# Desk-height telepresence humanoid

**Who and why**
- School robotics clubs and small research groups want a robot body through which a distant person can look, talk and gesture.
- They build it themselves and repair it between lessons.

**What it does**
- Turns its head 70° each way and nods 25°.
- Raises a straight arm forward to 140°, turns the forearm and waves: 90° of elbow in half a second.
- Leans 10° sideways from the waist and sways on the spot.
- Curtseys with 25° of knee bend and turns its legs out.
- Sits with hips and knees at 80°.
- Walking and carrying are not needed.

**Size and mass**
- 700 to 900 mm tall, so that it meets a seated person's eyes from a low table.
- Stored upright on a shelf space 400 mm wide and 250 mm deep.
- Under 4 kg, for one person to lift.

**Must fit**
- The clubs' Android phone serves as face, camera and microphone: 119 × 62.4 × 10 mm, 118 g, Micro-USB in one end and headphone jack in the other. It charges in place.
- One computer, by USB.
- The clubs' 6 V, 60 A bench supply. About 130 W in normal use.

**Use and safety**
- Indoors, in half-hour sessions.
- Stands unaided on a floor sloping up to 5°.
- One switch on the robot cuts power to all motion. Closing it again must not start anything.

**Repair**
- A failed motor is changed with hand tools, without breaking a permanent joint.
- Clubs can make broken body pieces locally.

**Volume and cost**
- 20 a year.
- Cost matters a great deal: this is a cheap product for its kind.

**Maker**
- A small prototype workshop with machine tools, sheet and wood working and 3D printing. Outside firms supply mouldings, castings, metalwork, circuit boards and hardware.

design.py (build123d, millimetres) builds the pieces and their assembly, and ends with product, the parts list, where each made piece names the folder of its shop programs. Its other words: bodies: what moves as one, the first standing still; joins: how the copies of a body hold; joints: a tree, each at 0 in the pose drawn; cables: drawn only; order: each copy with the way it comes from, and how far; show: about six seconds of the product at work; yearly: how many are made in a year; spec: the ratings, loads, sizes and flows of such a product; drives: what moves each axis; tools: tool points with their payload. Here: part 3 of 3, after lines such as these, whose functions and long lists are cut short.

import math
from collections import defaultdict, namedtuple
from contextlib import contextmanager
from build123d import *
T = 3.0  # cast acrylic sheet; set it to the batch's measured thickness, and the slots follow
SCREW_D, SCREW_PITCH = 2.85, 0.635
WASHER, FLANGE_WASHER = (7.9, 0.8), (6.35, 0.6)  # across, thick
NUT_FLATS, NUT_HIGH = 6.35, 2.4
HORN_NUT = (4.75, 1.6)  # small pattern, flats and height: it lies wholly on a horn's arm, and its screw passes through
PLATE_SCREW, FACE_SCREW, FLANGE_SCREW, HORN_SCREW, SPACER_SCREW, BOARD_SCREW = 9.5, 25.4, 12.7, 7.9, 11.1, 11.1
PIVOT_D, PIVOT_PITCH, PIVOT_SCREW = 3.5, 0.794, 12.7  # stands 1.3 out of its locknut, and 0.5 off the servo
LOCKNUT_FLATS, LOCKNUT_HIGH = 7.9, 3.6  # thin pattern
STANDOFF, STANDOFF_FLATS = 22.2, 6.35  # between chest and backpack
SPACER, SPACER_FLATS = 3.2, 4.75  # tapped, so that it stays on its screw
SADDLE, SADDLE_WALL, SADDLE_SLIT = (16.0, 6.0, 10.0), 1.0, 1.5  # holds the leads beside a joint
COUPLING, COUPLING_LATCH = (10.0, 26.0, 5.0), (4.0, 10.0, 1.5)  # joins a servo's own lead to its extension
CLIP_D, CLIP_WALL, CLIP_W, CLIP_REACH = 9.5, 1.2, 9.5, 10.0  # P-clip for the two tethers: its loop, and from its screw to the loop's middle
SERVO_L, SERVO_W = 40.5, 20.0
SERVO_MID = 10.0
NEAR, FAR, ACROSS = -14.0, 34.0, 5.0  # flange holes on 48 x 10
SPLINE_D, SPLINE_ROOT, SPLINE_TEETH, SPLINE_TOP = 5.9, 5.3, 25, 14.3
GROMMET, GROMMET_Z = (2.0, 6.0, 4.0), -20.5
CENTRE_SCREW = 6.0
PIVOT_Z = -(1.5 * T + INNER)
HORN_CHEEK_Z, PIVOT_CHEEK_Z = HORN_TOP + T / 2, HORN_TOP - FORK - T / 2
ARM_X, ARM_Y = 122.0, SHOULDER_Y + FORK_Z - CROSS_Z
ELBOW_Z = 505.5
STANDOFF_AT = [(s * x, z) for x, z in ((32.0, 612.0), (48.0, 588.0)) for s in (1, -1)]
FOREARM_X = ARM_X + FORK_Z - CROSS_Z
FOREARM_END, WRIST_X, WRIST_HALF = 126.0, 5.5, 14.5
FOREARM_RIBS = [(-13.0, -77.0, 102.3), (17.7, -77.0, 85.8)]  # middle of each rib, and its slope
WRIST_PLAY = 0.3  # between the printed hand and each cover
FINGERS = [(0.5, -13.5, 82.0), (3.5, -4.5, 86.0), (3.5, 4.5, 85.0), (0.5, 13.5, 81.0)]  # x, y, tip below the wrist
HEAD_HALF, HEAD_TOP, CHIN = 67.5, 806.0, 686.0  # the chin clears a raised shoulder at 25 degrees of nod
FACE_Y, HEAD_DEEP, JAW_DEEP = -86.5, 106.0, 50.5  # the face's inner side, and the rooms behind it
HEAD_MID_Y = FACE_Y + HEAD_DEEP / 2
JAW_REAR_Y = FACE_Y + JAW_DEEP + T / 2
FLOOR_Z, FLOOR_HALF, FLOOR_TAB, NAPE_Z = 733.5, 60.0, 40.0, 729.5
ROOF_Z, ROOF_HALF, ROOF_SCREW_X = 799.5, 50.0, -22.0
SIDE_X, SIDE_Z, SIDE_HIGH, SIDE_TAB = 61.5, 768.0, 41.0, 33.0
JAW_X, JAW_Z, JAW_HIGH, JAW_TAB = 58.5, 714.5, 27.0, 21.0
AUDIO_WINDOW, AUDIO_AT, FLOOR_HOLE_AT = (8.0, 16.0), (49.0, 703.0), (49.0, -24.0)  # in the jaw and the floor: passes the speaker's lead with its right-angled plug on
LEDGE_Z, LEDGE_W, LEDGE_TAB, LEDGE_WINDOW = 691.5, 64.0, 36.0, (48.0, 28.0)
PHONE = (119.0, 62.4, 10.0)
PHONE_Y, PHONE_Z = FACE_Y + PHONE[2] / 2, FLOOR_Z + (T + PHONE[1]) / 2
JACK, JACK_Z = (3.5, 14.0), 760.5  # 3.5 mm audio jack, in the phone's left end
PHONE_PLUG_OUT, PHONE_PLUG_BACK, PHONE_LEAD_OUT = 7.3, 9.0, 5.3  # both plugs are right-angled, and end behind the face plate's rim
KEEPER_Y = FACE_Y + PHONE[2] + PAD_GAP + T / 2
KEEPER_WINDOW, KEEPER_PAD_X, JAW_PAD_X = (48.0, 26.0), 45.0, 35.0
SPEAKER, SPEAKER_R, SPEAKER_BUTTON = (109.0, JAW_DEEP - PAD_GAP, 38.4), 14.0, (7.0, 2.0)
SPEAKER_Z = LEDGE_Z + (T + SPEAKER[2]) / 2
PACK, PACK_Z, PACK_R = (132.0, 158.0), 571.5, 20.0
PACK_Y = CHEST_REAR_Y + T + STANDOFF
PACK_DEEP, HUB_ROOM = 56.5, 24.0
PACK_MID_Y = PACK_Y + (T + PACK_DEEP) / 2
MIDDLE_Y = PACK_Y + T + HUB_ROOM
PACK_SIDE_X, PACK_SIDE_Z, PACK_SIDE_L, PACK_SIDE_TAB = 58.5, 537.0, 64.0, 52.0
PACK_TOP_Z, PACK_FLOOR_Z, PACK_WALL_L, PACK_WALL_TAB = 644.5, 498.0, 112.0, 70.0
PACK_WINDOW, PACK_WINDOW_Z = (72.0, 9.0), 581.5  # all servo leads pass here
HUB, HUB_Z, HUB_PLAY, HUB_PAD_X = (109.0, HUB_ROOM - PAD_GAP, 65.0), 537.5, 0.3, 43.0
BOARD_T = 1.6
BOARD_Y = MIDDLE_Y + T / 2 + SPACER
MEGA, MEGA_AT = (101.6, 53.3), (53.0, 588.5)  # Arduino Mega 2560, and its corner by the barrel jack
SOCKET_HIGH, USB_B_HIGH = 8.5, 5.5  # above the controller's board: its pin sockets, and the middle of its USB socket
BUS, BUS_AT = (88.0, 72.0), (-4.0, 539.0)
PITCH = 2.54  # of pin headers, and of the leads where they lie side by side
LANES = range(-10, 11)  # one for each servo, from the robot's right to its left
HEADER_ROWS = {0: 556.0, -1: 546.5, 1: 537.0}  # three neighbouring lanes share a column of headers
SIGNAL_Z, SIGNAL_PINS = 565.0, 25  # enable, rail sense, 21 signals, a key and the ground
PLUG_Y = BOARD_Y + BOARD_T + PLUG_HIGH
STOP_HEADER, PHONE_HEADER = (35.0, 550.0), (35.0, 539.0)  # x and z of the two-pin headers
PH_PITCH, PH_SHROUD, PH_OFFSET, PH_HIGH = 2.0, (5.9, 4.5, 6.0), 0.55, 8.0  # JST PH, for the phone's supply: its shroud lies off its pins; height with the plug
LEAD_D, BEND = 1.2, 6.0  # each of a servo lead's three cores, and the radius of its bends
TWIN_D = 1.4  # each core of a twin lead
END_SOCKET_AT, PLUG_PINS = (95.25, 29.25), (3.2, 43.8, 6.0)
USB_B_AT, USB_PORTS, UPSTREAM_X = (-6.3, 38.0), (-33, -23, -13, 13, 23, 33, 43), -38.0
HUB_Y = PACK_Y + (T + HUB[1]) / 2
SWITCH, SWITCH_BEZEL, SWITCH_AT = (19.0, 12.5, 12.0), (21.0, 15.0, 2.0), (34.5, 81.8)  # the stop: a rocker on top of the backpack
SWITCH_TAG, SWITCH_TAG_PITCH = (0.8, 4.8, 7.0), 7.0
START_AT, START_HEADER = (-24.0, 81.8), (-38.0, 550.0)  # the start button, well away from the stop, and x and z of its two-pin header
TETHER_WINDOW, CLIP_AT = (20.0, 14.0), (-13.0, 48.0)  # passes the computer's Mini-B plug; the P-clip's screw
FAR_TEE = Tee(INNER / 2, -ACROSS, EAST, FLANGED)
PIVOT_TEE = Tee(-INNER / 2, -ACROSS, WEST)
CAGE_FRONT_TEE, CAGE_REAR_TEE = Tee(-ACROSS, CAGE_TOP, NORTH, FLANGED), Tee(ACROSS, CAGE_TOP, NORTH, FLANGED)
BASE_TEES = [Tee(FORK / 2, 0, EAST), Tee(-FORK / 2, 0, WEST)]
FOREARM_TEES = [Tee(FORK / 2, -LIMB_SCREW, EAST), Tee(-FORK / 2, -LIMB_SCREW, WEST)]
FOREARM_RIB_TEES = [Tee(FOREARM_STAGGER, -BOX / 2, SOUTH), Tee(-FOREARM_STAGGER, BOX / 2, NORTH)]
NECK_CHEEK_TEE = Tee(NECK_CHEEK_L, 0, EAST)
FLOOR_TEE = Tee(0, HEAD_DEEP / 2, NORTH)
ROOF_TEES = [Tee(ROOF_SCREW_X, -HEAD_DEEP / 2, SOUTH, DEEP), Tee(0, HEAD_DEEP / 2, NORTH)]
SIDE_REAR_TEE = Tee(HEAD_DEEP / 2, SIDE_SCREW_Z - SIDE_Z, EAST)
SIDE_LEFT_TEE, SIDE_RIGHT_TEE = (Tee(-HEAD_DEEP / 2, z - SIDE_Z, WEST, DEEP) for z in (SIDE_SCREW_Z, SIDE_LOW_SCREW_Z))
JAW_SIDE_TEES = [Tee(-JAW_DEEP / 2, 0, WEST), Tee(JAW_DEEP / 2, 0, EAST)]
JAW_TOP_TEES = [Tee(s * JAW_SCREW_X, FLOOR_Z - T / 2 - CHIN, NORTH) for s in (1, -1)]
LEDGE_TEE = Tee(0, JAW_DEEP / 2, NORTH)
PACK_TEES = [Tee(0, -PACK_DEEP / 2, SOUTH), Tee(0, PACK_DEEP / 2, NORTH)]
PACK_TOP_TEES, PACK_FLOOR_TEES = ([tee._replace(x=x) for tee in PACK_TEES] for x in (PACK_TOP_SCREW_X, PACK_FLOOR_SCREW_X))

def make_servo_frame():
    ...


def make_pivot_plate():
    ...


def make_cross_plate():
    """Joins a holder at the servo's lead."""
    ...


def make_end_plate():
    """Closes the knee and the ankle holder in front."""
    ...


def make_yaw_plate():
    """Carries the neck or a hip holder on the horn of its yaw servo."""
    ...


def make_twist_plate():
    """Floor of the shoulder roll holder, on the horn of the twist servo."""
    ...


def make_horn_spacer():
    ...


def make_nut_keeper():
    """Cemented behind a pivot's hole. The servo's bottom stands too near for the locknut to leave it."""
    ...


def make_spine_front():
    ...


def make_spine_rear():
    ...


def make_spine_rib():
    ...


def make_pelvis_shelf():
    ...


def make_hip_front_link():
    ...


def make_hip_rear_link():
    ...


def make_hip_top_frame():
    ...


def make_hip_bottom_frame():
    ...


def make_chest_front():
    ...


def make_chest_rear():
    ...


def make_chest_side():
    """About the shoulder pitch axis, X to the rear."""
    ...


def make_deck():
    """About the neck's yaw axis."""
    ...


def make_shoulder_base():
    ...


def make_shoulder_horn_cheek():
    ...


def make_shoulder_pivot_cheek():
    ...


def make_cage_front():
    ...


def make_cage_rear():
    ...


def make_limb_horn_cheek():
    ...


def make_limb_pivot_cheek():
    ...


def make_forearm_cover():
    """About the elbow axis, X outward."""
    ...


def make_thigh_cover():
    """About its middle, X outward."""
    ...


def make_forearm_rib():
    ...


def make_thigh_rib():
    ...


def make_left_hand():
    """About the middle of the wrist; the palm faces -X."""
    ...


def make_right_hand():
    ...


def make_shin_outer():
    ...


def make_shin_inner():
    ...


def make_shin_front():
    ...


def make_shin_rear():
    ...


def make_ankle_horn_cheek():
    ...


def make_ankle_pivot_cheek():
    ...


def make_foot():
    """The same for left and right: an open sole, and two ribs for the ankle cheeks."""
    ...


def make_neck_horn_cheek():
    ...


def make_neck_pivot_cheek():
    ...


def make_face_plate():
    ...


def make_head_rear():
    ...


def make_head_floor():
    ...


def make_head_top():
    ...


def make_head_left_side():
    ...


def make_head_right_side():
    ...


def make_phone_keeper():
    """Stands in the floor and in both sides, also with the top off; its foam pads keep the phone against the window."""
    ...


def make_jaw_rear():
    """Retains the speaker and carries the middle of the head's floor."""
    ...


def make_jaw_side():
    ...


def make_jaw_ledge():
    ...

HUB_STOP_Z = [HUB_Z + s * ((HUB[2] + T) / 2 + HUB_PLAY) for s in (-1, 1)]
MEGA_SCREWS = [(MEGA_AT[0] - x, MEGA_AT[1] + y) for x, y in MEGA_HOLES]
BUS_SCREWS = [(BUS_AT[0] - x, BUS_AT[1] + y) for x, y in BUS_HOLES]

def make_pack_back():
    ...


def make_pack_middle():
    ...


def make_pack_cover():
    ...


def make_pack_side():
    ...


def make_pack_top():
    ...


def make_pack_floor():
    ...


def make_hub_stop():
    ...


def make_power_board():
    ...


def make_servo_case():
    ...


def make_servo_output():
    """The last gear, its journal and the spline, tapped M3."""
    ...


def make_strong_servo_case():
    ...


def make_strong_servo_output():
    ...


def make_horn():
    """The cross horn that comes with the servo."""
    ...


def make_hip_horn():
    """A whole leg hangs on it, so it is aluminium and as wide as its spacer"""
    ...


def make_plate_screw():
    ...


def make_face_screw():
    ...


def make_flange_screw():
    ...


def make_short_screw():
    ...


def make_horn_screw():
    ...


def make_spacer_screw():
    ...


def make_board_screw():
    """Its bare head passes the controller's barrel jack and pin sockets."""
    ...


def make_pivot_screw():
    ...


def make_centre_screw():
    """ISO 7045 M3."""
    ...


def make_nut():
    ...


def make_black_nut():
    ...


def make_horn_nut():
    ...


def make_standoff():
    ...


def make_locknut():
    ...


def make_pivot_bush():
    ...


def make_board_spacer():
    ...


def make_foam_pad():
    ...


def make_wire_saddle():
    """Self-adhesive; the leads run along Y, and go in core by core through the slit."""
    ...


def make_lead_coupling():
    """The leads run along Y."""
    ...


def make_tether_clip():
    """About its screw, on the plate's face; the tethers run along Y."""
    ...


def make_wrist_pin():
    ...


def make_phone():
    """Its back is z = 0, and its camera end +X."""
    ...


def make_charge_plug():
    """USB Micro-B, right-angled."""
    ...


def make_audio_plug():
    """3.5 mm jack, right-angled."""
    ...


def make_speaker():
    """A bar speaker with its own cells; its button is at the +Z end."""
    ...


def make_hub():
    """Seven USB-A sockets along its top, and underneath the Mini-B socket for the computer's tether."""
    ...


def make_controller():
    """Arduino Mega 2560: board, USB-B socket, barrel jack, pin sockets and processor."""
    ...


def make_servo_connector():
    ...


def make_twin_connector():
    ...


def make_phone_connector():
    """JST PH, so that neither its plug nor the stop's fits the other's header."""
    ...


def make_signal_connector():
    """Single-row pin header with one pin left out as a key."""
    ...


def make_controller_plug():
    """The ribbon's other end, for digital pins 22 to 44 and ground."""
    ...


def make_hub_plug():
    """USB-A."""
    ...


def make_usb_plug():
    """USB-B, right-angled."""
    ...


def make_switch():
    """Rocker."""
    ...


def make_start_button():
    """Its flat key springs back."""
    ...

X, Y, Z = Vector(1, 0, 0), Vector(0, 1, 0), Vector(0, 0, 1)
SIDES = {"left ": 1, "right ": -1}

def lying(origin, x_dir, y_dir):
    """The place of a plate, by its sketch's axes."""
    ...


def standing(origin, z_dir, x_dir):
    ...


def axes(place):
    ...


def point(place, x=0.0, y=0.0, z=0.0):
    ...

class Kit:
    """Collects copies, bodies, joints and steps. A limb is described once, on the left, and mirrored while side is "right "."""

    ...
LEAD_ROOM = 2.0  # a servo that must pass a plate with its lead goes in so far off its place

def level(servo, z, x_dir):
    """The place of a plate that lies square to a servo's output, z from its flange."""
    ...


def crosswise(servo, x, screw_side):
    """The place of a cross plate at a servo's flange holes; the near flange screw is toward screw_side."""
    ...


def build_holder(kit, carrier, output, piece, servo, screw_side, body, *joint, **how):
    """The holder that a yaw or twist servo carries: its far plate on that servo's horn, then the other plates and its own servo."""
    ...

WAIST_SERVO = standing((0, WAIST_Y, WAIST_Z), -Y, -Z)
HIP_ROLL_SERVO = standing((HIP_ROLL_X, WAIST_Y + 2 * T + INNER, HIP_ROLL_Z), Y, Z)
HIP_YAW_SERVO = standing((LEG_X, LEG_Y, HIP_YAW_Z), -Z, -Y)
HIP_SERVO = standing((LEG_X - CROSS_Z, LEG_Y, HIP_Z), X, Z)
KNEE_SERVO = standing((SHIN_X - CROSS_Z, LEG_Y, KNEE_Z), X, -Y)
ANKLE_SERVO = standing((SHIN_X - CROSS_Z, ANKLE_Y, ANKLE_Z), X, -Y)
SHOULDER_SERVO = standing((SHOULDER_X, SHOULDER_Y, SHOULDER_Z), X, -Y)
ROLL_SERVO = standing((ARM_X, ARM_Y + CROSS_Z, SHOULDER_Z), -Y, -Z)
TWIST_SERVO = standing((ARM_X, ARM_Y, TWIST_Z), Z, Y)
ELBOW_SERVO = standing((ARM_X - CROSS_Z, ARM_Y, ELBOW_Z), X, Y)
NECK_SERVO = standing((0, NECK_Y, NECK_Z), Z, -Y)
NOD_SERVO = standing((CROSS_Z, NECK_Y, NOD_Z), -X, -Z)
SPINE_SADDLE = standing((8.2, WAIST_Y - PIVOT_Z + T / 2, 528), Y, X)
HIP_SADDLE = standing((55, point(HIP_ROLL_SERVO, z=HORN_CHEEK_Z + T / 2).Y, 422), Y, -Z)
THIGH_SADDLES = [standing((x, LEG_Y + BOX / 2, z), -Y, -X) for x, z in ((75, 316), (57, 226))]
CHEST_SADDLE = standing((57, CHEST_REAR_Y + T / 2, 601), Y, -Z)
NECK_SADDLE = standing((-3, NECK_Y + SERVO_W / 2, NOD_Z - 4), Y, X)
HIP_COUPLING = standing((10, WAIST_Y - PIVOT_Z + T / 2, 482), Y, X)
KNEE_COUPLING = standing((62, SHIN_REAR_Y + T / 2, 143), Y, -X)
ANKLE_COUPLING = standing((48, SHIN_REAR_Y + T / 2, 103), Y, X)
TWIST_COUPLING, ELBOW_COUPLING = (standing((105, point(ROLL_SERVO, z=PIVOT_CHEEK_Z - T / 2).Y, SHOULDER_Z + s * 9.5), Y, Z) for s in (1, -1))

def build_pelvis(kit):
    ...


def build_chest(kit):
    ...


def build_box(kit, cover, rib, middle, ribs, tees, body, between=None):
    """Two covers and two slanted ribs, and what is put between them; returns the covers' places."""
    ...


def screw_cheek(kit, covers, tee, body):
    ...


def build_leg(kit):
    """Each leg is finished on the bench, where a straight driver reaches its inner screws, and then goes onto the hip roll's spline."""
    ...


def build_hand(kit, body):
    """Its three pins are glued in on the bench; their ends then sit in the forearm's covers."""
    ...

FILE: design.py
def build_free_arm(kit):
    body = "upper arm"
    front, rear = (crosswise(ELBOW_SERVO, x, Z) for x in (NEAR, FAR))
    kit.put("Pivot plate", ELBOW_SERVO * Pos(0, 0, PIVOT_Z), body)
    kit.put("Cage rear", rear, body, X)
    kit.tee(rear, PIVOT_TEE, body, Y)
    kit.locknut(ELBOW_SERVO, "Pivot plate", body)
    with kit.aside("elbow servo", 50 * X):
        kit.put("Servo frame", ELBOW_SERVO * Pos(0, 0, -T / 2), body)
        elbow = kit.servo("elbow", ELBOW_SERVO, body, "forearm", Z, -X, (0, 110))
        kit.near_plate("Cage front", ELBOW_SERVO, front, body)
    kit.tee(rear, FAR_TEE, body, Y)
    with kit.aside("twist servo", T * Z, LEAD_ROOM * Y, 40 * Z):
        kit.put("Servo frame", TWIST_SERVO * Pos(0, 0, -T / 2), body)
        twist = kit.servo("arm twist", TWIST_SERVO, body, "shoulder block", X, Z, (-80, 80), case_moves=True)
    kit.tee(front, CAGE_FRONT_TEE, body, -Y)
    kit.tee(rear, CAGE_REAR_TEE, body, Y)

    body = "forearm"
    kit.horn("elbow", elbow, "Limb horn cheek", level(ELBOW_SERVO, HORN_CHEEK_Z, -Z), body)
    with kit.aside("forearm", -4 * X, -50 * Y):
        covers = build_box(kit, "Forearm cover", "Forearm rib", Vector(FOREARM_X, ARM_Y, ELBOW_Z), FOREARM_RIBS, FOREARM_RIB_TEES, body, build_hand)
    screw_cheek(kit, covers, FOREARM_TEES[0], body)
    kit.pivot(ELBOW_SERVO, "Limb pivot cheek", level(ELBOW_SERVO, PIVOT_CHEEK_Z, -Z), "upper arm", body)
    screw_cheek(kit, covers, FOREARM_TEES[1], body)

    roll = build_holder(kit, "arm twist", twist, "Twist plate", ROLL_SERVO, X, "shoulder block", "shoulder roll", "shoulder", X, -Y, (0, 120), case_moves=True)
    kit.horn("shoulder roll", roll, "Shoulder horn cheek", level(ROLL_SERVO, HORN_CHEEK_Z, -X), "shoulder")


def build_arm(kit):
    body = "shoulder"
    base = lying(point(SHOULDER_SERVO, z=HORN_CHEEK_Z), Y, Z)
    kit.horn("shoulder pitch", standing(SHOULDER_SERVO.position, X, Y), "Shoulder base", base, body)
    with kit.aside("arm", -4 * Y, 100 * X):
        build_free_arm(kit)
    kit.pivot(ROLL_SERVO, "Shoulder pivot cheek", level(ROLL_SERVO, PIVOT_CHEEK_Z, -X), "shoulder block", body)
    for tee in BASE_TEES:
        kit.tee(base, tee, body, X)
    for coupling in (TWIST_COUPLING, ELBOW_COUPLING):
        kit.stick("Lead coupling", coupling, body, "Shoulder pivot cheek")


CHARGE_PLUG = standing((-PHONE[0] / 2, PHONE_Y, PHONE_Z), -X, Y)
AUDIO_PLUG = standing((PHONE[0] / 2, PHONE_Y, JACK_Z), X, Y)


def build_head(kit):
    yaw = standing(NECK_SERVO.position, Z, Y)
    nod = build_holder(kit, "neck yaw", yaw, "Yaw plate", NOD_SERVO, Y, "neck", "neck pitch", "head", Z, X, (-30, 30))
    kit.stick("Wire saddle", NECK_SADDLE, "neck", "Servo case")

    body = "head"
    cheeks = [level(NOD_SERVO, z, Z) for z in (HORN_CHEEK_Z, PIVOT_CHEEK_Z)]
    kit.horn("neck pitch", nod, "Neck horn cheek", cheeks[0], body)
    kit.pivot(NOD_SERVO, "Neck pivot cheek", cheeks[1], "neck", body)
    floor, roof = (lying((0, HEAD_MID_Y, z), X, Y) for z in (FLOOR_Z, ROOF_Z))
    jaw = lying((0, JAW_REAR_Y, CHIN), X, Z)
    ledge = lying((0, FACE_Y + JAW_DEEP / 2, LEDGE_Z), X, Y)
    jaw_sides = [lying((s * JAW_X, FACE_Y + JAW_DEEP / 2, JAW_Z), Y, Z) for s in (1, -1)]
    left, right = (lying((s * SIDE_X, HEAD_MID_Y, SIDE_Z), Y, Z) for s in (1, -1))
    with kit.aside("head", 60 * Z):
        kit.put("Jaw rear", jaw, body)
        for s in (1, -1):
            kit.stick("Foam pad", standing((s * JAW_PAD_X, JAW_REAR_Y - T / 2, SPEAKER_Z), -Y, X), body, "Jaw rear")
        kit.put("Jaw ledge", ledge, body, -Y)
        kit.tee(ledge, LEDGE_TEE, body, -Z)
        for place, way in zip(jaw_sides, (X, -X)):
            kit.put("Jaw side", place, body, -Y)
            kit.tee(place, JAW_SIDE_TEES[1], body, way)
        kit.put("Head floor", floor, body, Z)
        for tee in JAW_TOP_TEES:
            kit.tee(jaw, tee, body, Y)
        kit.put("Speaker", standing((0, FACE_Y + SPEAKER[1] / 2, SPEAKER_Z), X, Y), body, -Y, 60)
        with kit.aside("keeper", 80 * Z):
            kit.put("Phone keeper", lying((0, KEEPER_Y, CHIN), X, Z), body)
            for s in (1, -1):
                kit.stick("Foam pad", standing((s * KEEPER_PAD_X, KEEPER_Y - T / 2, PHONE_Z), -Y, X), body, "Phone keeper")
        kit.put("Head left side", left, body, X)
        kit.put("Head right side", right, body, -X)
        kit.put("Head rear", lying((0, FACE_Y + HEAD_DEEP + T / 2, CHIN), X, Z), body, Y)
        kit.tee(floor, FLOOR_TEE, body, Z)
        kit.tee(left, SIDE_REAR_TEE, body, X)
        kit.tee(right, SIDE_REAR_TEE, body, -X)
        kit.put("Face plate", lying((0, FACE_Y - T / 2, CHIN), X, Z), body, -Y)
        for place, tee, way in ((left, SIDE_LEFT_TEE, X), (right, SIDE_RIGHT_TEE, -X), (jaw_sides[0], JAW_SIDE_TEES[0], X), (jaw_sides[1], JAW_SIDE_TEES[0], -X)):
            kit.tee(place, tee, body, way)
    for place, way in zip(cheeks, (-X, X)):
        kit.tee(place, NECK_CHEEK_TEE, body, way)
    phone = kit.put("Phone", standing((0, FACE_Y + PHONE[2], PHONE_Z), -Y, X), body, Z, 80)
    for piece, place in (("Charge plug", CHARGE_PLUG), ("Audio plug", AUDIO_PLUG)):
        kit.joins.append([kit.put(piece, place, body, axes(place)[2], 25), phone, "press"])
    kit.put("Head top", roof, body, Z)
    for tee in ROOF_TEES:
        kit.tee(roof, tee, body, Z)


MEGA_PLACE = lying((MEGA_AT[0], BOARD_Y, MEGA_AT[1]), -X, Z)
MEGA_PLUG = MEGA_PLACE * Pos(*END_SOCKET_AT, BOARD_T + SOCKET_HIGH)
USB_PLUG = point(MEGA_PLACE, *USB_B_AT, BOARD_T + USB_B_HIGH)
HUB_PLUG = Vector(USB_PORTS[-1], HUB_Y, HUB_Z + HUB[2] / 2)
SWITCH_PLACE, START_PLACE = (standing((*at, PACK_TOP_Z + T / 2), Z, X) for at in (SWITCH_AT, START_AT))


def header_of(lane):
    """x and z of the header that a lane's servo is plugged into."""
    column = round(lane / 3)
    return 3 * column * PITCH, HEADER_ROWS[(lane - 3 * column) * (-1 if column < 0 else 1)]


def build_backpack(kit):
    """From the back plate outward, so that a straight driver reaches the four screws in the standoffs."""
    body = "chest"
    sides = [lying((s * PACK_SIDE_X, PACK_MID_Y, PACK_SIDE_Z), Z, Y) for s in (1, -1)]
    top, floor = (lying((0, PACK_MID_Y, z), X, Y) for z in (PACK_TOP_Z, PACK_FLOOR_Z))
    with kit.aside("pack frame", 60 * Y):
        kit.put("Pack back", lying((0, PACK_Y, PACK_Z), X, Z), body)
        kit.put("Pack floor", floor, body, Y)
        kit.tee(floor, PACK_FLOOR_TEES[0], body, -Z)
        clip = standing((*CLIP_AT, PACK_FLOOR_Z - T / 2), -Z, X)
        kit.put("Tether clip", clip, body, -Z)
        kit.bolt("Short screw", "Nut", clip * Pos(0, 0, 2 * CLIP_WALL), 2 * CLIP_WALL + T, body)
        kit.put("Pack top", top, body, Y)
        kit.tee(top, PACK_TOP_TEES[0], body, Z)
    for x, z in STANDOFF_AT:
        kit.put("Plate screw", standing((x, PACK_Y + T / 2, z), Y, X), body, Y, 70)
    for z in HUB_STOP_Z:
        kit.put("Hub stop", lying((0, (PACK_Y + MIDDLE_Y) / 2, z), X, Y), body, Y, 70)
    with kit.aside("hub", 70 * Y):
        hub = kit.put("Hub", lying((0, HUB_Y, HUB_Z), X, Z), body)
        kit.joins.append([kit.put("Hub plug", standing(HUB_PLUG, Z, X), body, Z, 15), hub, "press"])
    with kit.aside("board rack", 70 * Y):
        kit.put("Pack middle", lying((0, MIDDLE_Y, PACK_Z), X, Z), body)
        for s in (1, -1):
            kit.stick("Foam pad", standing((s * HUB_PAD_X, MIDDLE_Y - T / 2, HUB_Z), -Y, X), body, "Pack middle")
        seats = [standing((x, MIDDLE_Y - T / 2, z), -Y, X) for x, z in BUS_SCREWS]
        for seat in seats:
            kit.put("Spacer screw", seat, body, -Y, 20)
            kit.put("Board spacer", seat * Pos(0, 0, -T - SPACER), body, Y, 20)
        # The controller has no room for nuts beside its sockets: its screws come from its own side
        heads = [standing((x, BOARD_Y + BOARD_T, z), Y, X) for x, z in MEGA_SCREWS]
        with kit.aside("controller", 40 * Y):
            controller = kit.put("Controller", MEGA_PLACE, body)
            for head in heads:
                kit.put("Board screw", head, body, Y, 25)
                kit.put("Board spacer", head * Pos(0, 0, -BOARD_T - SPACER), body, -Y, 20)
        for head in heads:
            kit.put("Black nut", head * Pos(0, 0, -BOARD_T - SPACER - T - NUT_HIGH), body, -Y, 20)
        with kit.aside("power board", 40 * Y):
            board = kit.put("Power board", lying((BUS_AT[0], BOARD_Y, BUS_AT[1]), -X, Z), body)
            headers = [("Servo connector", *header_of(lane), Z) for lane in LANES] + [("Signal connector", 0, SIGNAL_Z, X)]
            headers += [("Twin connector", *STOP_HEADER, Z), ("Twin connector", *START_HEADER, Z), ("Phone connector", *PHONE_HEADER, Z)]
            for piece, x, z, along in headers:
                kit.joins.append([kit.put(piece, standing((x, BOARD_Y + BOARD_T, z), Y, along), body, Y, 20), board, "solder"])
        for seat in seats:
            kit.put("Black nut", seat * Pos(0, 0, -T - SPACER - BOARD_T - NUT_HIGH) * Rot(0, 0, 90), body, Y, 20)
        kit.joins.append([kit.put("Controller plug", MEGA_PLUG, body, Y, 20), controller, "press"])
        kit.joins.append([kit.put("Usb plug", standing(USB_PLUG, X, Y), body, X, 20), controller, "press"])
        for place, way in zip(sides, (X, -X)):
            kit.put("Pack side", place, body, way)
    for place, way in zip(sides, (X, -X)):
        kit.tee(place, PACK_TEES[0], body, way)
    for piece, place in (("Switch", SWITCH_PLACE), ("Start button", START_PLACE)):
        kit.joins.append([kit.put(piece, place, body, Z), kit.last("Pack top"), "snap"])
    kit.put("Pack cover", lying((0, PACK_Y + T + PACK_DEEP, PACK_Z), X, Z), body, Y)
    for place, tee, way in ((sides[0], PACK_TEES[1], X), (sides[1], PACK_TEES[1], -X), (top, PACK_TOP_TEES[1], Z), (floor, PACK_FLOOR_TEES[1], -Z)):
        kit.tee(place, tee, body, way)


# ================================================================ leads
Coupled = namedtuple("Coupled", "body place")

def servo_lead(kit, lane, servo, body, *points):
    """From a header, up under the cover, forward through the backpack's windows, and by way of points into a servo's grommet. Up to a coupling it is an extension."""
    side, x, run = SIDES.get(kit.side, 1), lane * PITCH, PLUG_Y + BEND
    column, row = header_of(side * lane)
    lead = [("chest", (side * column, PLUG_Y, row), Y), ("chest", (x, run, row + BEND + 1), Z), ("chest", (x, run, PACK_WINDOW_Z - BEND), Z),
            ("chest", (x, PLUG_Y, PACK_WINDOW_Z), -Y), ("chest", (x, PACK_Y - T, PACK_WINDOW_Z), -Y)]
    for spot in points:
        if isinstance(spot, Coupled):
            socket, plug = ((spot.body, point(spot.place, 0, s * COUPLING[1] / 2, COUPLING[2] / 2), axes(spot.place)[1]) for s in (-1, 1))
            kit.cable(LEAD_D, 3, "black rubber", *lead, socket)
            lead = [plug]
        else:
            lead.append(spot)
    kit.cable(LEAD_D, 3, "black rubber", *lead, (body, point(servo, SERVO_MID - SERVO_L / 2 - GROMMET[0], 0, GROMMET_Z), axes(servo)[0]))


def through(saddle, slot):
    """Where a lead lies in a saddle, counted from its middle."""
    return point(saddle, slot * PITCH, 0, SADDLE[2] / 2)


def wire_leg(kit):
    def down_the_spine(lane):
        """Bowed, for the waist."""
        x = lane * PITCH
        return [("chest", (x, 20, 574), -Z), ("pelvis", (x, 25, 556), -Z), ("pelvis", through(SPINE_SADDLE, lane - 4), -Z),
                ("pelvis", (x - PITCH, 13, 510), -Z)]

    def behind_the_hip(lane):
        """Past the roll axis, and round the yaw."""
        k = (lane - 4) * PITCH
        return [("pelvis", (10 - k, 31, 452), -Z), ("hip link", (40, 32, 424 - k), X), ("hip link", through(HIP_SADDLE, lane - 5), X),
                ("hip link", (64, 32, 424 - k), X), ("hip link", (82 - k, 36, 404), -Z), ("hip", (77 - k, 23, 376), -Z)]

    def through_the_thigh(lane):
        """A loop for the hip's pitch, then between the covers and out behind the knee."""
        k = (lane - 4) * PITCH
        return [*down_the_spine(lane), ("pelvis", (10 - k, 19, 490), (0, 1, -3)), *behind_the_hip(lane),
                ("hip", (80 - k, 34, 365), Y), ("hip", (80 - k, 50, 352), -Z), ("hip", (80 - k, 28, 339), -Y),
                ("thigh", (79 - k, 10, 327), -Z), *[("thigh", through(saddle, lane - 5.5), -Z) for saddle in THIGH_SADDLES],
                ("thigh", (58 - k, 11, 206), (0, 1, -2)), ("shin", (57 - k, 28, 194), (0, 1, -1)), ("shin", (57 - k, 34, 175), (0, -1, -3))]

    servo_lead(kit, 2, HIP_ROLL_SERVO, "pelvis", *down_the_spine(2), ("pelvis", (1.5, 4.5, 486), (0, -2, -1)), ("pelvis", (3, -11, 465), -Z),
               ("pelvis", (11, -14.5, 414), -Z), ("pelvis", (18, -14.5, 406.5), X))
    servo_lead(kit, 3, HIP_YAW_SERVO, "hip link", *down_the_spine(3), ("pelvis", (11, 15.5, 491), (1, 0, -2)), ("pelvis", (24, 14, 473), (2, 0, -1)),
               ("pelvis", (39.5, 13, 458), -Z), ("hip link", (52, 18, 432), X), ("hip link", (69.5, 20.5, 433.5), X))
    servo_lead(kit, 4, HIP_SERVO, "hip", *down_the_spine(4), Coupled("pelvis", HIP_COUPLING), ("pelvis", (10, 20, 461), (0, 3, -1)), *behind_the_hip(4),
               ("hip", (71.5, 21, 346), -Z), ("hip", (71.5, 11, 336.5), -Y))
    servo_lead(kit, 5, KNEE_SERVO, "shin", *through_the_thigh(5), ("shin", (52, 13, 140), -Z), ("shin", (51.5, 13, 129), -Z), ("shin", (56.5, 13, 124), X),
               Coupled("shin", KNEE_COUPLING), ("shin", (59, 26, 170), (-1, 2, 3)), ("shin", (52, 22, 180), -Y))
    servo_lead(kit, 6, ANKLE_SERVO, "shin", *through_the_thigh(6), ("shin", (48, 13, 140), -Z), Coupled("shin", ANKLE_COUPLING),
               ("shin", (51, 38, 56), -Z), ("shin", (52, 31, 47.5), -Y))


def wire_arm(kit):
    def behind_the_shoulder(lane):
        """A loop for the pitch."""
        k = (lane - 9) * PITCH
        return [("chest", (34, 19, 596 - k), (2, 0, 1)), ("chest", through(CHEST_SADDLE, lane - 9), X), ("chest", (71, 30, 598 - k), Y),
                ("chest", (77, 54, 598 - k), X), ("chest", (84, 38, 604 - 2 * k), -Y)]

    servo_lead(kit, 7, SHOULDER_SERVO, "chest", ("chest", (21, 22, 592), (1, 0, 2)), ("chest", (40, 22, 605), X), ("chest", (49, 13, 609), -Y))
    servo_lead(kit, 9, ROLL_SERVO, "shoulder block", *behind_the_shoulder(9), ("shoulder", (95, 22.5, 609), X), ("shoulder", (112, 24, 609), X),
               ("shoulder block", (122, 24, 622), Z), ("shoulder block", (122, 15, 632), -Y), ("shoulder block", (122, 5, 632), -Y))
    # Beyond their couplings the other two have a loop about the roll axis, and a bow for the twist
    servo_lead(kit, 8, TWIST_SERVO, "upper arm", *behind_the_shoulder(8), Coupled("shoulder", TWIST_COUPLING), ("shoulder block", (132, 24, 606), -Z),
               ("shoulder block", (128, 23, 590), -Z), ("shoulder block", (126, 35, 580), Y), ("upper arm", (119, 50, 564), -Z),
               ("upper arm", (104.5, 30, 541), (0, -2, -1)), ("upper arm", (104.5, -18, 533.5), -Y), ("upper arm", (113.5, -27, 533.5), X))
    servo_lead(kit, 10, ELBOW_SERVO, "upper arm", *behind_the_shoulder(10), Coupled("shoulder", ELBOW_COUPLING), ("shoulder", (125, 27, 603), (0, 2, 1)),
               ("shoulder block", (125, 37, 596), -Z), ("shoulder block", (122, 42, 580), (0, 1, -1)), ("upper arm", (116.5, 50, 564), -Z),
               ("upper arm", (115, 35, 530), -Z), ("upper arm", (116, 38, 497), -Z),
               ("upper arm", (119, 28, 488), -Y), ("upper arm", (119, -18, 488.5), -Y), ("upper arm", (119, -27, 497), Z))


def wire_trunk(kit):
    servo_lead(kit, -1, NOD_SERVO, "neck", ("chest", (-PITCH, 22, 589), Z), ("chest", (-PITCH, 21, 618), Z), ("chest", (-20, 24, 644), Z),
               ("neck", (-3, 12, 668), Z), ("neck", through(NECK_SADDLE, 1), Z), ("neck", (3, 12, 696), Z), ("neck", (3, 3, 705), -Y))
    servo_lead(kit, 0, WAIST_SERVO, "pelvis", ("chest", (0, 21, 589), Z), ("chest", (0, 11, 598), -Y), ("pelvis", (0, -8.5, 589), -Z))
    servo_lead(kit, 1, NECK_SERVO, "chest", ("chest", (PITCH, 22, 589), Z), ("chest", (PITCH, 21, 599), Z), ("chest", (0, 13, 606.5), -Y))
    kit.cable(1.0, 1, "grey rubber", ("chest", (-PITCH * SIGNAL_PINS / 2, PLUG_Y - T, SIGNAL_Z), -X), ("chest", point(MEGA_PLUG, 0, -9 * PITCH, 3.5), Z))
    kit.cable(3.0, 1, "black rubber", ("chest", USB_PLUG + Vector(3, -5.5, 0), -Y), ("chest", USB_PLUG + Vector(3, -12, 0), -Y),
              ("chest", (50, HUB_Y, 612), (-1, 0, -2)), ("chest", HUB_PLUG + 14 * Z, -Z))
    # two wires each for the stop and the start button
    for (x, z), place, finish in ((STOP_HEADER, SWITCH_PLACE, "red rubber"), (START_HEADER, START_PLACE, "grey rubber")):
        for s in (1, -1):
            tag = point(place, s * SWITCH_TAG_PITCH / 2, 0, -SWITCH[2] - SWITCH_TAG[2])
            kit.cable(TWIN_D, 1, finish, ("chest", (x, PLUG_Y, z - s * PITCH / 2), Y), ("chest", (x + 2 + s, PLUG_Y + BEND, z + BEND + 2), Z), ("chest", tag, Z))
    # the phone's supply: beside the servo leads, up the neck with a bow for the yaw and a loop for the nod, and out under the head's right side
    (x, z), lane = PHONE_HEADER, (LANES[-1] + 2) * PITCH
    kit.cable(TWIN_D, 2, "black rubber", ("chest", (x, BOARD_Y + BOARD_T + PH_HIGH, z), Y),
              ("chest", (x, PLUG_Y, z), Y), ("chest", (x - 1, PLUG_Y + BEND, z + BEND), (-1, 0, 4)),
              ("chest", (lane, PLUG_Y + BEND, PACK_WINDOW_Z - BEND), Z), ("chest", (lane, PLUG_Y, PACK_WINDOW_Z), -Y), ("chest", (lane, PACK_Y, PACK_WINDOW_Z), -Y),
              ("chest", (25, 27, 590), (-1, 0, 2)), ("chest", (8, 24, 618), Z), ("chest", (-26, 24, 646), Z), ("neck", (-7, 12, 668), Z),
              ("neck", through(NECK_SADDLE, -1), Z), ("neck", (-7, 16, 688), Y), ("neck", (-8, 29, 697), Z), ("head", (-9, 12, 724), (0, -3, 1)),
              ("head", (-11, 1, 734), Z), ("head", (-26, -10, 742), (-2, -1, 0)), ("head", (-58, -28, 741), (-2, -1, 0)), ("head", (-65, -45, 749), (0, -1, 1)),
              ("head", (-65, -60, PHONE_Z), -Y), ("head", point(CHARGE_PLUG, PHONE_PLUG_BACK, 0, PHONE_LEAD_OUT), -Y))
    # the speaker's own audio lead
    x, z = AUDIO_AT
    kit.cable(TWIN_D, 2, "black rubber", ("head", (x, FACE_Y + SPEAKER[1] - 0.6, z), Y), ("head", (x, FLOOR_HOLE_AT[1], 715), Z), ("head", (x, FLOOR_HOLE_AT[1], 734), Z),
              ("head", (52, -34, 741), (1, -2, 0)), ("head", (65, -51, 746), (0, -1, 1)), ("head", (65, -65, JACK_Z), -Y),
              ("head", point(AUDIO_PLUG, PHONE_PLUG_BACK, 0, PHONE_LEAD_OUT), -Y))


WHITE, BLACK, CLEAR, BLUE = "white plastic", "black plastic", "clear", "#1f3b8c plastic"
PLATES = {
    **dict.fromkeys(["Servo frame", "Pivot plate", "Hip top frame", "Hip bottom frame", "Chest side", "Deck", "Shoulder base", "Forearm cover",
                     "Forearm rib", "Thigh cover", "Thigh rib", "Shin outer", "Shin inner", "Shin rear", "Face plate", "Head rear", "Head top", "Jaw rear"], WHITE),
    **dict.fromkeys(["Spine front", "Spine rear", "Spine rib", "Hip front link", "Hip rear link", "Chest front", "Chest rear", "Shoulder horn cheek",
                     "Shoulder pivot cheek", "Limb horn cheek", "Limb pivot cheek", "Shin front", "Ankle horn cheek", "Ankle pivot cheek",
                     "Neck horn cheek", "Neck pivot cheek", "Head floor"], BLACK),
    **dict.fromkeys(["Cross plate", "End plate", "Yaw plate", "Twist plate", "Horn spacer", "Nut keeper", "Pelvis shelf", "Cage front", "Cage rear",
                     "Head left side", "Head right side", "Phone keeper", "Jaw side", "Jaw ledge", "Pack back", "Pack middle", "Pack cover",
                     "Pack side", "Pack top", "Pack floor", "Hub stop"], CLEAR),
}

kit = Kit()
build_pelvis(kit)
for kit.side in SIDES:
    build_leg(kit)
kit.side = ""
build_chest(kit)
for kit.side in SIDES:
    build_arm(kit)
    wire_leg(kit)
    wire_arm(kit)
kit.side = ""
build_head(kit)
build_backpack(kit)
wire_trunk(kit)


def copies(name, piece):
    return [place * piece for place in kit.places[name]]


if __name__ == "__main__":
    assembly = Compound(children=[
        *copies("Servo frame", make_servo_frame()),  # Servo frame
        *copies("Pivot plate", make_pivot_plate()),  # Pivot plate
        *copies("Cross plate", make_cross_plate()),  # Cross plate
        *copies("End plate", make_end_plate()),  # End plate
        *copies("Yaw plate", make_yaw_plate()),  # Yaw plate
        *copies("Twist plate", make_twist_plate()),  # Twist plate
        *copies("Horn spacer", make_horn_spacer()),  # Horn spacer
        *copies("Nut keeper", make_nut_keeper()),  # Nut keeper
        *copies("Spine front", make_spine_front()),  # Spine front
        *copies("Spine rear", make_spine_rear()),  # Spine rear
        *copies("Spine rib", make_spine_rib()),  # Spine rib
        *copies("Pelvis shelf", make_pelvis_shelf()),  # Pelvis shelf
        *copies("Hip front link", make_hip_front_link()),  # Hip front link
        *copies("Hip rear link", make_hip_rear_link()),  # Hip rear link
        *copies("Hip top frame", make_hip_top_frame()),  # Hip top frame
        *copies("Hip bottom frame", make_hip_bottom_frame()),  # Hip bottom frame
        *copies("Chest front", make_chest_front()),  # Chest front
        *copies("Chest rear", make_chest_rear()),  # Chest rear
        *copies("Chest side", make_chest_side()),  # Chest side
        *copies("Deck", make_deck()),  # Deck
        *copies("Shoulder base", make_shoulder_base()),  # Shoulder base
        *copies("Shoulder horn cheek", make_shoulder_horn_cheek()),  # Shoulder horn cheek
        *copies("Shoulder pivot cheek", make_shoulder_pivot_cheek()),  # Shoulder pivot cheek
        *copies("Cage front", make_cage_front()),  # Cage front
        *copies("Cage rear", make_cage_rear()),  # Cage rear
        *copies("Limb horn cheek", make_limb_horn_cheek()),  # Limb horn cheek
        *copies("Limb pivot cheek", make_limb_pivot_cheek()),  # Limb pivot cheek
        *copies("Forearm cover", make_forearm_cover()),  # Forearm cover
        *copies("Thigh cover", make_thigh_cover()),  # Thigh cover
        *copies("Forearm rib", make_forearm_rib()),  # Forearm rib
        *copies("Thigh rib", make_thigh_rib()),  # Thigh rib
        *copies("Left hand", make_left_hand()),  # Left hand
        *copies("Right hand", make_right_hand()),  # Right hand
        *copies("Shin outer", make_shin_outer()),  # Shin outer
        *copies("Shin inner", make_shin_inner()),  # Shin inner
        *copies("Shin front", make_shin_front()),  # Shin front
        *copies("Shin rear", make_shin_rear()),  # Shin rear
        *copies("Ankle horn cheek", make_ankle_horn_cheek()),  # Ankle horn cheek
        *copies("Ankle pivot cheek", make_ankle_pivot_cheek()),  # Ankle pivot cheek
        *copies("Foot", make_foot()),  # Foot
        *copies("Neck horn cheek", make_neck_horn_cheek()),  # Neck horn cheek
        *copies("Neck pivot cheek", make_neck_pivot_cheek()),  # Neck pivot cheek
        *copies("Face plate", make_face_plate()),  # Face plate
        *copies("Head rear", make_head_rear()),  # Head rear
        *copies("Head floor", make_head_floor()),  # Head floor
        *copies("Head top", make_head_top()),  # Head top
        *copies("Head left side", make_head_left_side()),  # Head left side
        *copies("Head right side", make_head_right_side()),  # Head right side
        *copies("Phone keeper", make_phone_keeper()),  # Phone keeper
        *copies("Jaw rear", make_jaw_rear()),  # Jaw rear
        *copies("Jaw side", make_jaw_side()),  # Jaw side
        *copies("Jaw ledge", make_jaw_ledge()),  # Jaw ledge
        *copies("Pack back", make_pack_back()),  # Pack back
        *copies("Pack middle", make_pack_middle()),  # Pack middle
        *copies("Pack cover", make_pack_cover()),  # Pack cover
        *copies("Pack side", make_pack_side()),  # Pack side
        *copies("Pack top", make_pack_top()),  # Pack top
        *copies("Pack floor", make_pack_floor()),  # Pack floor
        *copies("Hub stop", make_hub_stop()),  # Hub stop
        *copies("Power board", make_power_board()),  # Power board
        *copies("Servo case", make_servo_case()),  # Servo case
        *copies("Servo output", make_servo_output()),  # Servo output
        *copies("Strong servo case", make_strong_servo_case()),  # Strong servo case
        *copies("Strong servo output", make_strong_servo_output()),  # Strong servo output
        *copies("Horn", make_horn()),  # Horn
        *copies("Hip horn", make_hip_horn()),  # Hip horn
        *copies("Plate screw", make_plate_screw()),  # Plate screw
        *copies("Face screw", make_face_screw()),  # Face screw
        *copies("Flange screw", make_flange_screw()),  # Flange screw
        *copies("Short screw", make_short_screw()),  # Short screw
        *copies("Horn screw", make_horn_screw()),  # Horn screw
        *copies("Spacer screw", make_spacer_screw()),  # Spacer screw
        *copies("Board screw", make_board_screw()),  # Board screw
        *copies("Pivot screw", make_pivot_screw()),  # Pivot screw
        *copies("Centre screw", make_centre_screw()),  # Centre screw
        *copies("Nut", make_nut()),  # Nut
        *copies("Black nut", make_black_nut()),  # Black nut
        *copies("Horn nut", make_horn_nut()),  # Horn nut
        *copies("Standoff", make_standoff()),  # Standoff
        *copies("Locknut", make_locknut()),  # Locknut
        *copies("Pivot bush", make_pivot_bush()),  # Pivot bush
        *copies("Board spacer", make_board_spacer()),  # Board spacer
        *copies("Foam pad", make_foam_pad()),  # Foam pad
        *copies("Wire saddle", make_wire_saddle()),  # Wire saddle
        *copies("Lead coupling", make_lead_coupling()),  # Lead coupling
        *copies("Tether clip", make_tether_clip()),  # Tether clip
        *copies("Wrist pin", make_wrist_pin()),  # Wrist pin
        *copies("Phone", make_phone()),  # Phone
        *copies("Speaker", make_speaker()),  # Speaker
        *copies("Hub", make_hub()),  # Hub
        *copies("Controller", make_controller()),  # Controller
        *copies("Switch", make_switch()),  # Switch
        *copies("Start button", make_start_button()),  # Start button
        *copies("Servo connector", make_servo_connector()),  # Servo connector
        *copies("Twin connector", make_twin_connector()),  # Twin connector
        *copies("Phone connector", make_phone_connector()),  # Phone connector
        *copies("Signal connector", make_signal_connector()),  # Signal connector
        *copies("Controller plug", make_controller_plug()),  # Controller plug
        *copies("Hub plug", make_hub_plug()),  # Hub plug
        *copies("Usb plug", make_usb_plug()),  # Usb plug
        *copies("Charge plug", make_charge_plug()),  # Charge plug
        *copies("Audio plug", make_audio_plug()),  # Audio plug
    ])


def made(name, material, finish):
    return {"folder": name.lower().replace(" ", "_"), "material": material, "finish": finish}


def threaded(name, male, d, pitch, start, end, finish="stainless steel", material="steel"):
    return {"bought": name, "material": material, "finish": finish,
            "threads": [{"male": male, "d": d, "pitch": pitch, "from": [0, 0, start], "to": [0, 0, round(end, 2)]}]}


def both(**angles):
    return {side + joint.replace("_", " "): angle for side in SIDES for joint, angle in angles.items()}


SHOW = [
    {"move": {"neck yaw": -45, "neck pitch": -15, **both(shoulder_roll=20), "right shoulder pitch": 155, "right elbow": 20}, "seconds": 1.3},
    {"move": {"waist": 8, "right shoulder pitch": 90, "right elbow": 85, "right arm twist": 45, "neck yaw": 0}, "seconds": 0.8},
    {"move": {"waist": -8, "right arm twist": -25, "neck yaw": 45, "left shoulder roll": 75, "left elbow": 60}, "seconds": 0.8},
    {"move": {"waist": 0, "neck yaw": 0, "neck pitch": 22, **both(shoulder_pitch=35, shoulder_roll=30, arm_twist=35, elbow=80),
              **both(hip_pitch=15, knee=32, ankle=-17, hip_yaw=15)}, "seconds": 1.3},
    {"move": {"neck pitch": 0, **both(hip_pitch=9, knee=20, ankle=-11, hip_yaw=0, shoulder_pitch=0, shoulder_roll=15, arm_twist=0, elbow=0)}, "seconds": 1.0},
    {"move": {"left hip roll": 4, "right hip roll": -4}, "seconds": 0.5},
    {"move": {"left hip roll": -4, "right hip roll": 4}, "seconds": 0.7},
    {"move": both(hip_roll=0), "seconds": 0.4},
    {"move": both(hip_pitch=0, knee=0, ankle=0, shoulder_roll=0), "seconds": 0.6},
]
SERVO = "standard servo MG996R, metal gears, 6 V, 1.08 N m"
STRONG_SERVO = "standard servo MG958, metal gears, 6 V, 1.9 N m"
FINGERTIP = (FOREARM_X + WRIST_X + FINGERS[1][0], ARM_Y + FINGERS[1][1], ELBOW_Z - FOREARM_END - WRIST_PLAY - FINGERS[1][2])
PATCH = ", with nylon locking patch"  # liquid threadlocker crazes acrylic

product = {
    "name": "Halley telepresence humanoid",
    "yearly": 20,
    "pieces": {
        **{name: made(name, "acrylic", finish) for name, finish in PLATES.items()},
        **{name: made(name, "PLA", BLUE) for name in ("Left hand", "Right hand", "Foot")},
        "Power board": made("Power board", "FR4", "green"),
        "Servo case": {"bought": SERVO, "material": "PA6", "finish": "#555555 plastic", "grams": 50},
        "Servo output": {**threaded(SERVO, False, 3, 0.5, SPLINE_TOP, SPLINE_TOP - CENTRE_SCREW - 0.5, "brass", "brass"), "grams": 5},
        "Strong servo case": {"bought": STRONG_SERVO, "material": "PA6", "finish": "#555555 plastic", "grams": 60},
        "Strong servo output": {**threaded(STRONG_SERVO, False, 3, 0.5, SPLINE_TOP, SPLINE_TOP - CENTRE_SCREW - 0.5, "brass", "brass"), "grams": 5},
        "Horn": {"bought": "cross servo horn, 25 teeth", "material": "PA6", "finish": "#6a6a6a plastic", "grams": 1},
        "Hip horn": {"bought": "aluminium two-arm servo horn, 25 teeth", "material": "aluminium", "finish": "#6a6a6a paint"},
        "Centre screw": threaded("pan head screw M3 x 6" + PATCH, True, 3, 0.5, 0, -CENTRE_SCREW, "#707070 paint"),
        "Plate screw": threaded("socket cap screw 4-40 x 3/8 in and captive washer" + PATCH, True, SCREW_D, SCREW_PITCH, 0, WASHER[1] - PLATE_SCREW),
        "Face screw": threaded("socket cap screw 4-40 x 1 in and captive washer" + PATCH, True, SCREW_D, SCREW_PITCH, 0, WASHER[1] - FACE_SCREW),
        "Flange screw": threaded("socket cap screw 4-40 x 1/2 in and small captive washer" + PATCH, True, SCREW_D, SCREW_PITCH, 0, FLANGE_WASHER[1] - FLANGE_SCREW),
        "Short screw": threaded("socket cap screw 4-40 x 3/8 in and small captive washer" + PATCH, True, SCREW_D, SCREW_PITCH, 0, FLANGE_WASHER[1] - PLATE_SCREW),
        "Horn screw": threaded("button head screw 4-40 x 5/16 in" + PATCH, True, SCREW_D, SCREW_PITCH, 0, -HORN_SCREW, "blackened steel"),
        "Spacer screw": threaded("button head screw 4-40 x 7/16 in" + PATCH, True, SCREW_D, SCREW_PITCH, 0, -SPACER_SCREW, "blackened steel"),
        "Board screw": threaded("socket cap screw 4-40 x 7/16 in" + PATCH, True, SCREW_D, SCREW_PITCH, 0, -BOARD_SCREW),
        "Pivot screw": threaded("socket cap screw 6-32 x 1/2 in and captive washer", True, PIVOT_D, PIVOT_PITCH, 0, WASHER[1] - PIVOT_SCREW),
        "Nut": threaded("hex nut 4-40", False, SCREW_D, SCREW_PITCH, 0, NUT_HIGH),
        "Black nut": threaded("hex nut 4-40, black oxide", False, SCREW_D, SCREW_PITCH, 0, NUT_HIGH, "blackened steel"),
        "Horn nut": threaded("small-pattern hex nut 4-40, black oxide", False, SCREW_D, SCREW_PITCH, 0, HORN_NUT[1], "blackened steel"),
        "Locknut": threaded("thin nylon-insert lock nut 6-32", False, PIVOT_D, PIVOT_PITCH, 0, LOCKNUT_HIGH),
        "Standoff": threaded("hex standoff 4-40 x 7/8 in, tapped through", False, SCREW_D, SCREW_PITCH, 0, STANDOFF, "aluminium", "aluminium"),
        "Pivot bush": {"bought": "flanged brass spacer for No. 6 screw, 4.8 x 4, flange 9", "material": "brass", "finish": "brass"},
        "Board spacer": threaded("hex standoff 4-40 x 1/8 in, tapped through", False, SCREW_D, SCREW_PITCH, 0, SPACER, "aluminium", "aluminium"),
        "Foam pad": {"bought": "self-adhesive foam pad 20 x 20 x 3", "material": "foam", "finish": "black rubber"},
        "Wire saddle": {"bought": "self-adhesive wire saddle, 14 x 8 inside", "material": "PA6", "finish": BLACK},
        "Lead coupling": {"bought": "keyed, latching 3-pin wire-to-wire connector 2.54 mm, plug and socket, 3 A, on adhesive tape", "material": "PA6", "finish": BLACK, "grams": 1.2},
        "Tether clip": {"bought": "nylon P-clip 3/8 in", "material": "PA6", "finish": BLACK},
        "Wrist pin": {"bought": "ISO2338 2x35", "finish": "blackened steel"},
        "Phone": {"bought": "Android phone with 4 in screen, camera, microphone and its own battery", "finish": "#0a1a80 plastic", "grams": 118},
        "Speaker": {"bought": "portable speaker 2 W with its own batteries", "finish": "#555555 plastic", "grams": 150},
        "Hub": {"bought": "USB 2.0 hub, 7 ports", "finish": "#777777 plastic", "grams": 100},
        "Controller": {"bought": "Arduino Mega 2560 controller board, 5 V from USB", "finish": "#4a5560 plastic", "grams": 37},
        "Servo connector": {"bought": "polarised 3-pin header 2.54 mm with its plug, 4 A", "material": "PA6", "finish": WHITE, "grams": 0.6},
        "Twin connector": {"bought": "polarised 2-pin header 2.54 mm with its plug, 4 A", "material": "PA6", "finish": WHITE, "grams": 0.4},
        "Phone connector": {"bought": "JST PH shrouded 2-pin header 2.0 mm with its plug, 2 A", "material": "PA6", "finish": WHITE, "grams": 0.2},
        "Signal connector": {"bought": "keyed 25-pin header 2.54 mm with its plug", "material": "PA6", "finish": BLACK, "grams": 3},
        "Controller plug": {"bought": "2 x 18 pin plug 2.54 mm for ribbon cable", "material": "PA6", "finish": BLACK, "grams": 3},
        "Hub plug": {"bought": "USB-A plug", "material": "PVC", "finish": BLACK, "grams": 4},
        "Usb plug": {"bought": "USB-B plug, right-angled", "material": "PVC", "finish": BLACK, "grams": 4},
        "Charge plug": {"bought": "USB Micro-B plug, right-angled, for charging", "material": "PVC", "finish": BLACK, "grams": 1.5},
        "Audio plug": {"bought": "3.5 mm jack plug, right-angled", "material": "PVC", "finish": BLACK, "grams": 2},
        "Switch": {"bought": "rocker switch 21 x 15 mm, 3 A, latching, snap-in", "material": "PA6", "finish": BLACK, "grams": 4},
        "Start button": {"bought": "push button 21 x 15 mm, 3 A, momentary, normally open, snap-in", "material": "PA6", "finish": "#2e7d46 plastic", "grams": 4},
    },
    "bodies": dict(kit.bodies),
    "joins": kit.joins,
    # The legs pose; they do not walk. Upright, the robot tips backward at 8 degrees and forward at 10.
    # The ranges are limits to set in the controller, for the robot seated or held; the hip roll's ends 5 degrees inward, before the feet meet
    # While it stands, the controller keeps the knees under 35 degrees and the weight over the ankles, so that both stay under their rated torque.
    # With the head turned more than 30 degrees, it keeps the nod to 25 degrees, so that the chin clears a raised shoulder,
    # and while the turned head nods, the arms under 120 degrees, clear of the brow.
    # Each range stands alone here, though the arms must be lifted off the thighs before waist, hip roll or arm twist go far
    "joints": kit.joints,
    "drives": kit.drives,
    "tools": [{"on": f"{side.capitalize()}hand-1", "at": [s * FINGERTIP[0], *FINGERTIP[1:]], "payload_kg": 0} for side, s in SIDES.items()],  # the hands are rigid
    "order": kit.steps,
    # Servo rail: 6 V from an external 60 A supply; the drives take 21 A at work, and 52.5 A if all start or stall at once. It runs through the XT60 inlet J1
    #   (30 A, 60 A peak), the 30 A blade fuse F1 and the contactor Q1, Q2 (two 60 A MOSFETs) to the Power board's headers J11 to J31.
    #   Each header has its own resettable fuse, F11 to F31: it passes a start of 2.5 A for seconds, and cuts off a jammed servo alone.
    # Stop: the Switch on top of the backpack (two red wires to J2) opens the contactor's gate circuit, 0.3 mA, and so takes the power from every drive.
    #   In series with it is Q3, on the Controller's enable output, pin 43; pin 44 senses the rail. When the rail falls, the Controller drops enable and pulses,
    #   until the operator enables it again, and the servos are then started one by one.
    #   Also in series is the latch Q4, Q5, which only the Start button (two grey wires to J5) fires. With R8 and R9, 10 kilohms each, it needs 0.12 mA to hold:
    #   opening the Switch releases it, and closing the Switch starts nothing, even with a hung Controller. C1 keeps it from firing as the Switch closes.
    #   R7 holds Q3 off while pin 43 floats: in the Controller's reset, or with its USB lead or the ribbon pulled.
    #   Without power the robot goes limp, as hobby servos do: it is seated or held before it is switched off.
    # Logic rail: 5 V, 0.5 A from the tethered computer, through the Hub and the USB lead to the Controller; its ground joins the servo rail's at J3.
    # Phone rail: 5 V, 0.7 A from the regulator U1, fed straight from the inlet through the fuse F2; a twin 24 AWG lead runs from J4, the Phone connector, to the Charge plug.
    # Drives: each servo has its own bridge and potentiometer, takes up to 1 A at work and 2.5 A stalled, and has no brake. Its own 320 mm lead (22 AWG: ground,
    #   6 V, pulse) is cut to length and crimped into a keyed plug. Hip pitch, knee, ankle, arm twist and elbow plug into a Lead coupling, from which a 22 AWG
    #   extension runs on to the header; the other eleven reach it themselves. The pulses come from the Controller, through the ribbon to J3:
    #   pins 22 to 30: left shoulder roll, arm twist, elbow, ankle, knee, shoulder pitch, hip yaw, hip roll, hip pitch. 31 to 33: waist, neck pitch, neck yaw.
    #   34 to 42: right hip yaw, hip roll, hip pitch, ankle, knee, shoulder pitch, shoulder roll, arm twist, elbow.
    # The supply's lead and the computer's tether belong to those units: both come from below, through the Tether clip, to J1 and to the Hub's Mini-B socket.
    # Phone (face, camera, microphone, Wi-Fi): charged in place. Speaker: its own cells, and its twin lead with the Audio plug in the Phone.
    "cables": kit.cables,
    "show": SHOW,
    "spec": {"size": [None, None, HEAD_TOP], "volts": 6, "watts": 130, "grams": 3600},
}
